We supply microbiology and cell-culture laboratories, which grow, hold and spin small liquid samples in single-use tubes.
We need our own 17 x 100 mm culture tube with a cap, delivered sterile and ready to use.

1. It must fit the usual ware: rack holes of 17.2 to 18 mm at 24 mm pitch, and rotor adapters with a round cushion about 16 mm across. The tube without its cap is 100 mm long.
2. The working fill is 10 mL, with at least 3 mL of air above it when closed.
3. The user must be able to see the sample and read its volume to 0.5 mL, from 1 to 10 mL.
4. While a culture grows, air must pass in and out. The cap must keep out falling dust and stay on under a 5 N pull.
5. For spinning, carrying and storage, the same cap must hold 0.3 bar without leaking, also in a freezer at -80 °C.
6. A gloved user who isn't looking must feel which state the cap is in. If it feels sealed, it must be sealed.
7. Changing state must take under 3 seconds and at most 25 N at each fingertip.
8. On opening, pressure must escape before the cap comes free.
9. Filled with 10 mL of water, it is spun at 4,000 x g at the tip, 140 mm from the axis. We want a factor of three on yield.
10. No glue or ink may touch the sample. The outside is wiped with 70% ethanol. Bagged tubes are sterilised by radiation, about 25 kGy.
11. The whole product weighs at most 7.5 g, as our customers pay for waste by weight.
12. We expect 5 million a year, at no more than 0.08 US dollars each, ex works.
13. The maker is a clean-room plastics moulder. Its toolroom can't maintain moulds with rotating cores, and there is no hand work on single tubes.

**Design reasoning**

**What the spin and the freezer ask**

Spinning is the heaviest load. With 10 mL inside, the liquid stands about 68 mm above the top of the round end. At 4,000 x g and 140 mm radius, the pressure there is, on the safe side, 1,000 x 39,240 x 0.068 x (1 - 0.068/0.28), or about 2.0 MPa. A leak at 0.3 bar is a small load by comparison: it pushes on the 15 mm mouth with 0.03 x 177 = 5.3 N. The difficulty there is keeping a seal tight when the plastics shrink at -80 °C.

The price rules out a liner, an O-ring or a filter membrane, since each is another part to buy and place. The product is therefore two mouldings, and the cap itself has to do both the breathing and the sealing.

**A cap that turns, not one that snaps**

A push-on cap with two snap depths is the obvious rival, and it is quick. But inner pressure acts in its opening direction, and the pull that frees the seal can carry the cap straight past the breathing position and off. That breaks the need for pressure to escape first.

A thread controls the travel. Its lead angle is about 6 degrees (6 mm of lead round a 17.5 mm mean diameter), so pressure can't turn it back. On opening, the plug is clear of its seat about 125 degrees from the stop, while the thread and catches still hold the cap.

The sealing plug is 2.4 mm deep, so a 3 mm lift puts it 0.6 mm above the rim. A single thread of 2 mm pitch would need one and a half turns for that. A single thread of 6 mm pitch needs only half a turn, but would hold the raised cap on one side, and it would tilt. Three starts at 2 mm spacing give the half turn and hold the cap all round.

**Two clicks in the right order**

A thin collar, 18.5 mm across, stands on the neck below the thread. Three lugs inside the cap's skirt ride over it. Each has two crests that bite 0.2 mm a side, with a notch and a low land between them.

From the point where the thread catches, a quarter turn takes the lower crests under the collar with a click. The collar then lies in the notch, and air passes over the rim, through the thread and between the lugs. Thread play lets the cap sit up to 0.2 mm lower, which still leaves the plug 0.4 mm above the rim. The skirt reaches 14 mm below the rim and shades it from dust.

Half a turn further, the cap is sealed. The plug's bead is wholly in its seat 1.05 mm before the stop, and the upper crests pass the collar only at 0.7 mm. So the second click comes after the plug's seal has formed.

**Two seals for one freezer**

The bead is 15.25 mm across in a 15.0 mm seat: 0.25 mm tight, and 0.13 to 0.35 mm at the limits. In the freezer the cap shrinks more than the tube, by roughly 15 mm x 100 K x 0.00005 = 0.075 mm. A 15.15 mm bead, only 0.03 mm tight at the loose limit, could then come free. Ours stays 0.055 mm tight, which is still little.

A 45 degree cone in the roof's corner therefore closes on the outer edge of the rim. Shrinkage tightens the cone as it slackens the plug. The roof landing on the rim is the stop.

**A wall that thins upward**

The tube is clear medical polypropylene, in a grade stabilised for radiation. Polystyrene is clearer, but it is brittle and crazes under stress in ethanol, which is a poor match for a spun tube.

The wall is 2.0 mm at the end and thins to 0.9 mm from 36 mm up. An even 1.5 mm would leave about 12.5 mL of room, so only 2.5 mL of air, and bring the product to about 8 g. An even 0.9 mm would be stressed to about 16 MPa near the end, a factor of only two on a yield of about 32 MPa.

Two places are stressed about alike. One is where the thinning ends, under 38 mm of liquid. The hoop stress there is 0.9 x 7.4 / 0.9 = 7.4 MPa. The 4.4 g of wall and cap above press down with 75 N, and the liquid on the widening bore with 6 N. Over 41 mm² that is 2.0 MPa of compression. Together they leave a factor of 32 / (7.4 + 2.0) = 3.4. The 4 mL mark lies at this height, though, and its groove leaves 0.8 mm of wall. On that section the factor is 32 / (0.9 x 7.4 / 0.8 + 81 / 36) = 3.0, before the groove's own stress peak.

The other is a small step where the round end meets the body, with 1.9 mm of wall. The wall and cap above it weigh about 6 g and press down at a mean 2,200 x g, which is 130 N. Up to 36 mm the bore widens by 54 mm², on which the liquid presses with a mean 1.37 MPa, or 74 N. With the 6 N from higher up, that makes 210 N over 78 mm². The factor there is 32 / (2.0 x 6.5 / 1.9 + 210 / 78) = 3.4. A 1.5 mm end that thins up to 66 mm has the same volume and mass, but would leave 1.4 mm at the step and, with 43 N of liquid on its taper, a factor of 32 / (2.0 x 6.8 / 1.4 + 173 / 60) = 2.5.

**Reading the fill**

Thirty-seven marks run from 1 to 10 mL in steps of 0.25 mL, in three lengths. Their heights follow the volume of the tapered bore. They are round grooves 0.1 mm deep. Numerals and a writing patch are to be screen-printed on the outside only, and aren't in the model yet.

**Moulds without rotating cores**

Both pieces are injection moulded in multi-cavity tools. With 32 cavities, a year takes about 156,000 shots for each piece.

The tube is gated at its round end, so the melt runs from thick to thin. The gate's pip lies sunk in a dimple, clear of the rotor cushion. Two short slides form the thread and collar, and the thread has flats where they part, which also pass air. The body cavity is one piece, and the shallow marks strip out of it. The outside has 0.5 degrees of draft, and the bore 0.5 to 2.6.

The cap is high-density polyethylene, because it must stretch off a fixed core. Polypropylene would stand more heat, but it is stiffer, which raises the stripping and click forces. The threads overlap by only 0.35 mm a side, which asks the cap to stretch 5 to 6% as it leaves the core. A pin inside the plug draws out first so that the bead can give inward. A stripper ring then pushes under the twelve-sided flange. Twelve ribs give gloved fingers a hold.

**From press to bag**

Nothing is bought in except resin, ink and packaging. Both pieces are moulded in the clean room and left to finish shrinking. The tube is printed and inspected, and a machine turns the cap on loosely. Samples are checked for clicks, torque and leaks. The tubes are then bagged, cased and irradiated.

**Check against the brief**

1. Fit: met for the holes and the cushion. The tube is 100 mm long and 16.5 mm across at the sealed cap's foot, against a 17.2 mm hole. The round end is 15 mm across, against the 16 mm cushion. The cap is 22.2 mm over its corners, against 24 mm pitch, but caps that lean in 18 mm holes may touch, so the pitch is to be tested.
2. Volume: met. About 14.1 mL fits below the plug, which leaves 4.1 mL of air.
3. Reading: met for the marks, which come every 0.25 mL on a clear wall. Their numerals are still to be drawn.
4. Breathing: the air path and dust skirt are there, but at the loose limit the cap could run down and shut off the air, so the lugs' low land must bite deeper. The 5 N pull is to be tested, since only a quarter turn of each thread start is engaged.
5. Sealing at 0.3 bar and at -80 °C: to be tested. Polypropylene is also brittle at that temperature, so frozen tubes need a drop test.
6. Feel: to be tested. The plug is in its seat before the second click, but the cone closes only at the stop. A cap left just after the click therefore has only its plug to seal it in the freezer. At the click the bead sits 0.7 mm higher, where draft makes the seat 0.02 mm wider. At the loose limit it is then 0.13 - 0.02 - 0.075 = 0.035 mm tight, where a 15.15 mm bead would be 0.065 mm loose and could leak.
7. Effort and time: to be tested. An estimated 386 N mm at the stop is 18 N at each fingertip across 21 mm. Up to 181 N mm of that is the plug's friction, which grows with its tightness and its wall. A plug at the tight limit of 0.35 mm brings it to about 205 + 181 x 0.35 / 0.25 = 458 N mm, or 22 N. The plug's wall is 0.6 mm for this reason, as 0.8 mm would make that 543 N mm, or 26 N. The tightest plugs must be in the test.
8. Pressure release: met. The plug is clear about 125 degrees from the stop, and the thread holds the cap until 270.
9. Spin: not shown. With the weight of the wall and cap and the liquid's push on the widening bore counted, the factor is 3.4 in the plain wall, both where the thinning ends and at the step. At the 4 mL mark it is only about 3.0, with nothing in hand for the stress peak. That peak must be worked out, and the mark made shallower or the wall there thicker, before the tube's release.
10. Contact and sterilising: met for contact, as only the two plastics touch the sample. Wiping and irradiation are to be tested.
11. Mass: met, at about 6.5 g.
12. Price: not costed. Two pieces, no liner and many cavities serve it, but the whole product, bagged and irradiated, must be costed against the 0.08 dollars before release.
13. Maker: met. There are no rotating cores and no hand work on single tubes.

Some weak spots remain. A tube filled to 14 mL with liquid of 1.2 g/mL sees about 2.9 MPa at its end and 1.5 MPa where the thinning ends. With 15 N of liquid on the bore above, its factor there falls to 32 / (1.5 x 7.4 / 0.9 + 90 / 41) = 2.2, even without the mark, so 10 mL stays the limit for spinning. The cap bears only about 80 °C and can't be autoclaved. The land that keeps a breathing cap from running down bites just 0.06 mm, and at the loose limit it may not bite at all. The cap could then run down and shut off the air. This stays open: the land must bite deeper, and its drag be worked out anew.

Next, fingertip force and freezer leaks are to be measured, the leaks with the cap stopped just past the click. This holds up the cap's release.

design.py (build123d, millimetres) builds the pieces and their assembly, and ends with product, the parts list, where each made piece names the folder of its shop programs. Its other words: bodies: what moves as one, the first standing still; joints: a tree, each at 0 in the pose drawn; holds_by: the pair that keeps a setting, or hand, or load; flexible: thin and springy; stops: copies that meet at the end of a range; order: each copy with the way it comes from, and how far; show: about six seconds of the product at work; stands: false if it is held, hung or bolted down; comes_out: pulls right out; tube: a soft hose that may be pinched shut; bends: pressed aside as the other moves; yearly: how many are made in a year; spec: the ratings, loads, sizes and flows of such a product; lead: screwed in along its way; tolerances: datums, sizes and fits that matter, by piece.

FILE: design.py
"""Culture tube, 14 mL, 17 x 100 mm, with a two-position screw cap: vented after a quarter turn, sealed after a further half."""
from math import pi, radians, sqrt, tan

from build123d import *


# Tube: the body goes into racks and rotor adapters for 17 x 100 tubes (holes of 17.2 to 18)
TUBE_D, TUBE_L, BODY_DRAFT, END_R = 16.8, 100, 0.5, 6
SEAM_STEP, SEAM_H = 0.1, 0.3  # the round end is set in a little from the body
END_WALL, EVEN_Z = 2, 36  # thickest where spinning presses hardest, and an even 0.9 from this height up
MOUTH_D, SEAT_Z, SEAT_DRAFT = 15, 98.3, 0.7  # the middle of the plug's seat
LEAD_IN, RIM_R = 0.5, 0.2
DIMPLE_D, DIMPLE_DEPTH, GATE_D, PIP_H = 3, 0.25, 1, 0.15  # the gate's pip lies sunk in a dimple
COLLAR_Z = 88.5
COLLAR_D, COLLAR_T, BLEND = 18.5, 0.6, 0.25

# Marks from 1 to 10 mL, placed by the volume of the bore; with room for 14 mL under the plug
FIRST_ML, LAST_ML, TICKS_PER_ML = 1, 10, 4
WHOLE_ARC, HALF_ARC, QUARTER_ARC = 46, 42, 25
TICK_R, TICK_DEPTH = 0.3, 0.1

# Thread: right-hand, no standard neck finish; ramped and round-crested, and as deep as the cap can stretch to strip off its core
STARTS, PITCH, THREAD_Z, THREAD_AT = 3, 2, 89.9, 90
NECK_TURN = 540  # from collar to rim, so that its crests square the skirt before the cap's thread arrives
NECK_CREST_D, CAP_CREST_D = 17.8, 17.1
FLANK, CREST_R, RIDGE_H, THREAD_PLAY, FLANK_GAP = 45, 0.4, 0.65, 0.2, 0.01
NECK_FLATS = 17  # across the thread where the slides part; gas passes along them
CLICK_TURN, VENT_TURN, CATCH_TURN, FREE_TURN = 42, 180, 270, 300  # degrees back from sealed: second click, vented, thread just caught, clear

# Cap
CAP_D, CAP_H, CAP_R, CAP_DRAFT = 20, 18.5, 0.9, 1.8
FLANGE_D, FLANGE_H = 22.2, 1.4
RIBS, RIB_AT = 12, 23  # long and short in turn, one on each corner of the flange
RIB_W, RIB_H, RIB_R, RIB_DRAFT = 1.1, 0.4, 0.3, 0.5
LONG_RIB_TOP, SHORT_RIB_TOP, RIB_NOSE = 17.1, 12.6, 0.6
ROOF, GROOVE_D = 1.3, 17.9
SKIRT_BORE, STEP_Z, STEP_H, CORE_DRAFT = 19, 6.3, 0.7, 0.8
PLUG_D, PLUG_BORE, PLUG_H = 14.8, 13.6, 2.4
BEAD_D, BEAD_LAND, BEAD_BACK, BEAD_RAMP = 15.25, 0.3, 0.6, 12  # the seal, 0.25 tight in the mouth
CONE_BITE = 0.03  # a second seal in the roof's corner, on the rim's outer edge: frost slackens the plug and tightens this
LUGS, LUG_AT, LUG_ARC, NOTCH_W = 3, 90, 18, 1.4
LUG_H, LUG_R, LUG_RAMP, LUG_FLAT = 0.5, 0.8, 30, 0.05
LUG_BITE, LAND_BITE = 0.2, 0.06  # on the collar: the two crests that click, and the land between them, which only drags

POSE = -36
LEAD = STARTS * PITCH
SEAT_TOP = TUBE_L - LEAD_IN
SEAT_FOOT = 2 * SEAT_Z - SEAT_TOP
ROOF_Z = CAP_H - ROOF
CAP_Z = TUBE_L - ROOF_Z
FREE_LIFT = LEAD * FREE_TURN / 360
CAP_THREAD_Z = THREAD_Z - CAP_Z + LEAD * (NECK_TURN - CATCH_TURN) / 360 - (PITCH - THREAD_PLAY) / 2 - FLANK_GAP  # it bears under the neck's ridge
FIRST_CLICK_Z = COLLAR_Z - CAP_Z - LEAD * VENT_TURN / 360 - NOTCH_W / 2  # vented, the collar lies in the notch above this crest
SECOND_CLICK_Z = COLLAR_Z - CAP_Z - LEAD * CLICK_TURN / 360  # the bead is in its seat before the collar gets here


def slope(angle):
    return tan(radians(angle))


def body_r(z):
    return TUBE_D / 2 - (TUBE_L - z) * slope(BODY_DRAFT)


def skirt_r(z):
    return CAP_D / 2 + (CAP_H - z) * slope(CAP_DRAFT)


def seat_r(z):
    return MOUTH_D / 2 + (z - SEAT_Z) * slope(SEAT_DRAFT)


def bore_r(z):
    """Radius of the bore between the round end and the seat."""
    wall = body_r(SEAT_FOOT) - seat_r(SEAT_FOOT)
    return body_r(z) - wall - (END_WALL - wall) * max(EVEN_Z - z, 0) / (EVEN_Z - END_R)


def level(ml, step=0.01):
    """Height at which the tube holds so many millilitres: the round end, and slices of the bore above it."""
    corner = END_R - END_WALL
    flat = bore_r(END_R) - corner
    z, held = END_R, pi * corner * (flat**2 + pi / 2 * flat * corner + 2 / 3 * corner**2)
    while held < 1000 * ml:
        z, held = z + step, held + pi * bore_r(z) ** 2 * step
    return z


def ridge(crest_r, foot_r, turn):
    """One start of the thread, rising from z = 0 on +X; its foot lies in the wall and its ends are rounded."""
    crest_w = (PITCH - THREAD_PLAY) / 2 - (NECK_CREST_D - CAP_CREST_D) / 2 * slope(FLANK)
    foot_w, rise = crest_w + 2 * RIDGE_H * slope(FLANK), LEAD * turn / 360
    with BuildSketch(Plane.XZ) as section:
        Polygon((foot_r, -foot_w / 2), (crest_r, -crest_w / 2), (crest_r, crest_w / 2), (foot_r, foot_w / 2), align=None)
        fillet(vertices().sort_by_distance((crest_r, 0))[:2], CREST_R)
    with BuildPart() as nose:
        revolve(section.sketch, Axis((foot_r, 0, 0), (0, 0, foot_r - crest_r)), 90)
    with BuildPart() as start:
        sweep(section.sketch, Edge.make_helix(LEAD, rise, crest_r), is_frenet=True)
        add([nose.part, Pos(0, 0, rise) * Rot(Z=turn) * Rot(X=180) * nose.part])
    return start.part


def tick(step):
    """The groove of one mark; all begin on one line, and the whole millilitres are centred on -Y."""
    z = level(step / TICKS_PER_ML)
    arc = QUARTER_ARC if step % 2 else HALF_ARC if step % TICKS_PER_ML else WHOLE_ARC
    with BuildPart() as groove:
        with BuildSketch(Plane.XZ.rotated((0, 0, -90 - WHOLE_ARC / 2))):
            with Locations((body_r(z) - TICK_DEPTH + TICK_R, z)):
                Circle(TICK_R)
        revolve(revolution_arc=arc)
    return groove.part


def dimple():
    """The hollow round a gate, above z = 0, with the pip standing in it."""
    with BuildPart() as hollow:
        Cone(DIMPLE_D / 2, DIMPLE_D / 2 - 2 * DIMPLE_DEPTH, DIMPLE_DEPTH, align=(Align.CENTER, Align.CENTER, Align.MIN))
        with Locations((0, 0, DIMPLE_DEPTH - PIP_H / 2)):
            Cylinder(GATE_D / 2, PIP_H, mode=Mode.SUBTRACT)
    return hollow.part


def tube_room():
    """The bore, which holds the sample."""
    with BuildPart() as room:
        with BuildSketch(Plane.XZ):
            with BuildLine():
                floor = Polyline((0, TUBE_L), (0, END_WALL), (body_r(END_R) - END_R, END_WALL))
                TangentArc(floor @ 1, (bore_r(END_R), END_R), tangent=(1, 0))
                Polyline(*[(bore_r(z), z) for z in (END_R, EVEN_Z, SEAT_FOOT)], (seat_r(SEAT_TOP), SEAT_TOP),
                         (MOUTH_D / 2 + LEAD_IN, TUBE_L), floor @ 0)
            make_face()
        revolve()
    return room.part


def make_tube():
    room, gate, neck_ridge = tube_room(), dimple(), ridge(NECK_CREST_D / 2, NECK_CREST_D / 2 - RIDGE_H, NECK_TURN)
    ticks = [tick(step) for step in range(FIRST_ML * TICKS_PER_ML, LAST_ML * TICKS_PER_ML + 1)]
    with BuildPart() as tube:
        with BuildSketch(Plane.XZ):
            with BuildLine():
                end_r = body_r(END_R) - SEAM_STEP
                tip = Polyline((0, TUBE_L), (0, 0), (end_r - END_R, 0))
                end = TangentArc(tip @ 1, (end_r, END_R), tangent=(1, 0))
                Polyline(end @ 1, *[(body_r(z), z) for z in (END_R + SEAM_H, TUBE_L)], tip @ 0)
            make_face()
            fillet(vertices().sort_by(Axis.X)[-1], RIM_R)
            with Locations((COLLAR_D / 2, COLLAR_Z)):
                SlotOverall((COLLAR_D - MOUTH_D) / 2, COLLAR_T, align=(Align.MAX, Align.CENTER))
            fillet(vertices().filter_by_position(Axis.Y, COLLAR_Z - COLLAR_T, COLLAR_Z + COLLAR_T).sort_by(Axis.X)[:2], BLEND)
        revolve()
        add(room, mode=Mode.SUBTRACT)
        add(gate, mode=Mode.SUBTRACT)
        with Locations((0, 0, THREAD_Z)), PolarLocations(0, STARTS, THREAD_AT):
            add(neck_ridge)
        with Locations((0, 0, COLLAR_Z + COLLAR_T)), PolarLocations(NECK_FLATS / 2, 2):
            Box(RIDGE_H, TUBE_D, TUBE_L - COLLAR_Z, align=(Align.MIN, Align.CENTER, Align.MIN), mode=Mode.SUBTRACT)
        add(ticks, mode=Mode.SUBTRACT)
    return tube.part


def rib(top):
    """A grip rib on +X, half sunk in the skirt; it narrows upward and its nose slopes into the wall."""
    with BuildPart() as grip:
        for z, size in ((FLANGE_H / 2, 1), (top - RIB_NOSE, 1), (top, 0.5)):
            with BuildSketch(Plane.XY.offset(z)), Locations((skirt_r(z), 0)):
                RectangleRounded(2 * RIB_H * size, (RIB_W - 2 * z * slope(RIB_DRAFT)) * size, RIB_R * size)
        loft(ruled=True)
    return grip.part


def hump(bite, low, high):
    """Part of a lug's section: it bites on the collar between two heights, and ramps into the wall at both ends."""
    top = high - low + LUG_FLAT + 2 * LUG_R * slope(LUG_RAMP / 2)
    with BuildSketch() as section:
        with Locations((COLLAR_D / 2 - bite + LUG_H / 2, (low + high) / 2)):
            Trapezoid(top + 2 * LUG_H / slope(LUG_RAMP), LUG_H, LUG_RAMP, rotation=90)
        fillet(vertices().group_by(Axis.X)[0], LUG_R)
    return section.sketch


def lug():
    """A catch in the skirt; from below: the first click's crest, the vent's notch, a low land, the second click's crest."""
    humps = [hump(LUG_BITE, FIRST_CLICK_Z, FIRST_CLICK_Z), hump(LAND_BITE, FIRST_CLICK_Z + NOTCH_W, SECOND_CLICK_Z),
             hump(LUG_BITE, SECOND_CLICK_Z, SECOND_CLICK_Z)]
    with BuildPart() as catch:
        with BuildSketch(Plane.XZ):
            add(humps)
        revolve(revolution_arc=LUG_ARC)
    return catch.part


def cap_room():
    """The hollow of the cap, with the plug, the thread and the lugs standing in it."""
    cap_ridge, catch = ridge(CAP_CREST_D / 2, CAP_CREST_D / 2 + RIDGE_H, CATCH_TURN), lug()
    cone_r = TUBE_D / 2 - (2 - sqrt(2)) * RIM_R - CONE_BITE  # where the 45 degree cone, which meets the rim's radius, leaves the roof
    bead_z, nose_z, draft = SEAT_Z - CAP_Z, ROOF_Z - PLUG_H, slope(CORE_DRAFT)
    nose_r = BEAD_D / 2 - (bead_z - BEAD_LAND / 2 - nose_z) * slope(BEAD_RAMP)
    with BuildPart() as room:
        with BuildSketch(Plane.XZ):
            # Skirt with its lead-in, stepped in to the thread's root, and the cone under the roof
            Polygon((0, 0), (SKIRT_BORE / 2 + LEAD_IN, 0), (SKIRT_BORE / 2, LEAD_IN), (SKIRT_BORE / 2 - STEP_Z * draft, STEP_Z),
                    (GROOVE_D / 2 + (ROOF_Z - STEP_Z - STEP_H) * draft, STEP_Z + STEP_H),
                    (GROOVE_D / 2, ROOF_Z - GROOVE_D / 2 + cone_r), (cone_r, ROOF_Z), (0, ROOF_Z), align=None)
            # Ring plug with its ramp and bead
            Polygon((PLUG_BORE / 2, ROOF_Z), (PLUG_BORE / 2 + PLUG_H * draft, nose_z), (nose_r, nose_z), (BEAD_D / 2, bead_z - BEAD_LAND / 2),
                    (BEAD_D / 2, bead_z + BEAD_LAND / 2), (PLUG_D / 2, bead_z + BEAD_BACK), (PLUG_D / 2, ROOF_Z), align=None, mode=Mode.SUBTRACT)
            fillet(vertices().group_by(Axis.Y)[-1].sort_by(Axis.X)[1:3], BLEND)
        revolve()
        with Locations((0, 0, CAP_THREAD_Z)), PolarLocations(0, STARTS, THREAD_AT + NECK_TURN - CATCH_TURN):
            add(cap_ridge, mode=Mode.SUBTRACT)
        with PolarLocations(0, LUGS, LUG_AT - LUG_ARC / 2):
            add(catch, mode=Mode.SUBTRACT)
    return room.part


def make_cap():
    room, gate, long_rib, short_rib = cap_room(), dimple(), rib(LONG_RIB_TOP), rib(SHORT_RIB_TOP)
    with BuildPart() as cap:
        with BuildSketch(Plane.XZ):
            Polygon((0, 0), (skirt_r(0), 0), (CAP_D / 2, CAP_H), (0, CAP_H), align=None)
            fillet(vertices().group_by(Axis.Y)[-1].sort_by(Axis.X)[-1], CAP_R)
        revolve()
        with BuildSketch():
            RegularPolygon(FLANGE_D / 2, RIBS, rotation=RIB_AT)
        extrude(amount=FLANGE_H, taper=CAP_DRAFT)
        with PolarLocations(0, RIBS // 2, RIB_AT):
            add(long_rib)
        with PolarLocations(0, RIBS // 2, RIB_AT + 360 / RIBS):
            add(short_rib)
        add(room, mode=Mode.SUBTRACT)
        with Locations(Location((0, 0, CAP_H), (180, 0, 0))):
            add(gate, mode=Mode.SUBTRACT)  # gate in the roof
    return cap.part


if __name__ == "__main__":
    assembly = Compound(children=[
        Location((0, 0, 0), (0, 0, POSE)) * make_tube(),  # Tube-1
        Location((0, 0, CAP_Z), (0, 0, POSE)) * make_cap(),  # Cap-1
    ])

UP, PAIR = [0, 0, 1], ["Cap-1", "Tube-1"]
LAND_R, BAND = MOUTH_D / 2 + LEAD_IN + RIM_R / 2, [-0.06, 0.06]
TEST_BAR, SPIN_BAR, BODY_GRIP_Z, RACK_DEPTH = 0.3, 29, 70, 60
ON_TUBE = {"grip": "Tube-1", "at": [body_r(BODY_GRIP_Z), 0, BODY_GRIP_Z], "source": "worked"}
ON_CAP = {"grip": "Cap-1", "at": [skirt_r(CAP_H / 2), 0, CAP_Z + CAP_H / 2], "hold": "Tube-1", "source": "worked"}
TWIST = {**ON_CAP, "joint": "unscrew", "by": [PAIR], "source": "turns from the maker's sheet, torques worked"}  # degrees against N mm
product = {
    "name": "Culture tube, 14 mL, 17 x 100 mm, with two-position screw cap",
    "yearly": 5000000,
    "pieces": {
        "Tube": {"folder": "tube", "material": "PP medical", "finish": "clear"},
        "Cap": {"folder": "cap", "material": "HDPE", "finish": "#e6e6e4 plastic", "flexible": True},  # milky and translucent; only skirt and plug give, by 0.2 at most
    },
    "bodies": {"tube": ["Tube-1"], "cap": ["Cap-1"]},
    "joints": [{"name": "unscrew", "type": "screw", "on": "tube", "moves": "cap", "at": [0, 0, TUBE_L], "axis": UP, "pitch": LEAD,
                "range": [0, FREE_TURN], "comes_out": True,  # it has 12 degrees of backlash, which the opening curves include, and at its end the cap lifts straight off
                "holds_by": PAIR}],  # sealed, by the plug's friction and the self-locking thread; vented, by the lugs on the collar
    "stops": [{"joint": "unscrew", "at": 0, "between": PAIR}],  # the roof and its cone land on the rim
    "bends": [PAIR],  # the skirt springs over the collar, and the plug gives in the mouth
    "order": [{"put": ["Tube-1"]},
              {"put": ["Cap-1"], "path": [[0, 0, FREE_LIFT], [0, 0, CAP_H - FREE_LIFT]], "lead": LEAD, "at": [0, 0, TUBE_L]}],  # it is shipped with the cap loose, bagged and irradiated
    "show": [{"move": {"unscrew": VENT_TURN}, "seconds": 1.8}, {"move": {"unscrew": FREE_TURN}, "seconds": 1.2},
             {"move": {"unscrew": VENT_TURN}, "seconds": 1.2}, {"move": {"unscrew": 0}, "seconds": 1.8}],
    "stands": False,  # a hand, rack or rotor adapter holds it
    "tolerances": {  # the seal (0.13 to 0.35 tight), the catch, the thread's crests, and the rim that the cone closes on
        "Tube": {"datums": [[LAND_R, 0, TUBE_L]], "features": [
            {"at": [0, MOUTH_D / 2, SEAT_Z], "size": [-0.05, 0.06]}, {"at": [0, COLLAR_D / 2, COLLAR_Z], "size": BAND},
            {"at": [0, NECK_CREST_D / 2, THREAD_Z + PITCH], "size": BAND}, {"at": [0, TUBE_D / 2, TUBE_L - RIM_R], "size": BAND}]},
        "Cap": {"datums": [[LAND_R, 0, ROOF_Z]], "features": [
            {"at": [0, BEAD_D / 2, SEAT_Z - CAP_Z], "size": [-0.06, 0.05]}, {"at": [0, COLLAR_D / 2 - LUG_BITE, FIRST_CLICK_Z], "size": BAND},
            {"at": [0, CAP_CREST_D / 2, CAP_THREAD_Z + LEAD / 4], "size": BAND}]},
    },
    "spec": {
        "size": [FLANGE_D, FLANGE_D, TUBE_L + ROOF], "grams": 6.5,  # across the flange's corners, sealed and empty
        "rcf": 4000, "bar": TEST_BAR,  # spun in an adapter that bears on the round end; the pressure is a leak test's
        "mates": [["Tube-1", "17x100"]], "wetted": PAIR, "meets": ["water", "ethanol", "bleach"],
        "range_c": [-86, 121],
        "limits": "The HDPE cap bears 80 C and is taken off for autoclaving. The working fill is 10 mL; 14 mL stay under the plug.",
        "loads": [{"in": "Tube-1", "bar": SPIN_BAR, "at": [0, 0, END_R]},  # 14 mL of 1.2 g/mL at 4000 g; it falls from the round end to nothing at the level
                  {"in": "Cap-1", "bar": TEST_BAR}, {"joint": "unscrew", "newton_metres": 0.4}],
        "flows": [{"of": "air", "bar": TEST_BAR, "in": [0, 0, COLLAR_Z], "out": [0, SKIRT_BORE / 2, CAP_Z - 1],
                   "open": {"unscrew": VENT_TURN}, "shut": {"unscrew": 0}}],
        "acts": [
            {"act": "lift", **ON_TUBE, "mate": "tube rack", "by": [], "curve": [[0, 0.064], [RACK_DEPTH, 0.064]]},
            {"act": "screw cap: unseal to vent", **TWIST, "from": 0, "to": VENT_TURN,
             "curve": [[0, 226], [12, 181], [34, 267], [86, 164], [92, 164], [126, 23], [150, 22], [173, 2], [VENT_TURN, 2]]},
            {"act": "screw cap: release", **TWIST, "from": VENT_TURN, "to": FREE_TURN,
             "curve": [[VENT_TURN, 2], [194, 2], [214, 73], [250, 45], [274, 1], [FREE_TURN, 1]]},
            {"act": "cap off", **ON_CAP, "mate": "tube mouth", "by": [], "curve": [[0, 0.017], [CAP_H, 0.017]]},
            {"act": "cap on", **ON_CAP, "mate": "tube mouth", "by": [], "curve": [[CAP_H, -0.017], [0, -0.017]]},
            {"act": "screw cap: set to vent", **TWIST, "from": FREE_TURN, "to": VENT_TURN,
             "curve": [[FREE_TURN, 1], [262, 1], [240, 70], [205, 45], [182, 2], [VENT_TURN, 2]]},
            {"act": "screw cap: seal", **TWIST, "from": VENT_TURN, "to": 0,
             "curve": [[VENT_TURN, 2], [161, 2], [148, 22], [114, 23], [82, 221], [76, 164], [55, 246], [25, 225], [4, 181], [0, 386]]},
            {"act": "tube into hole", **ON_TUBE, "mate": "tube rack", "by": [], "curve": [[RACK_DEPTH, -0.064], [0, -0.064]]},
        ],
    },
}
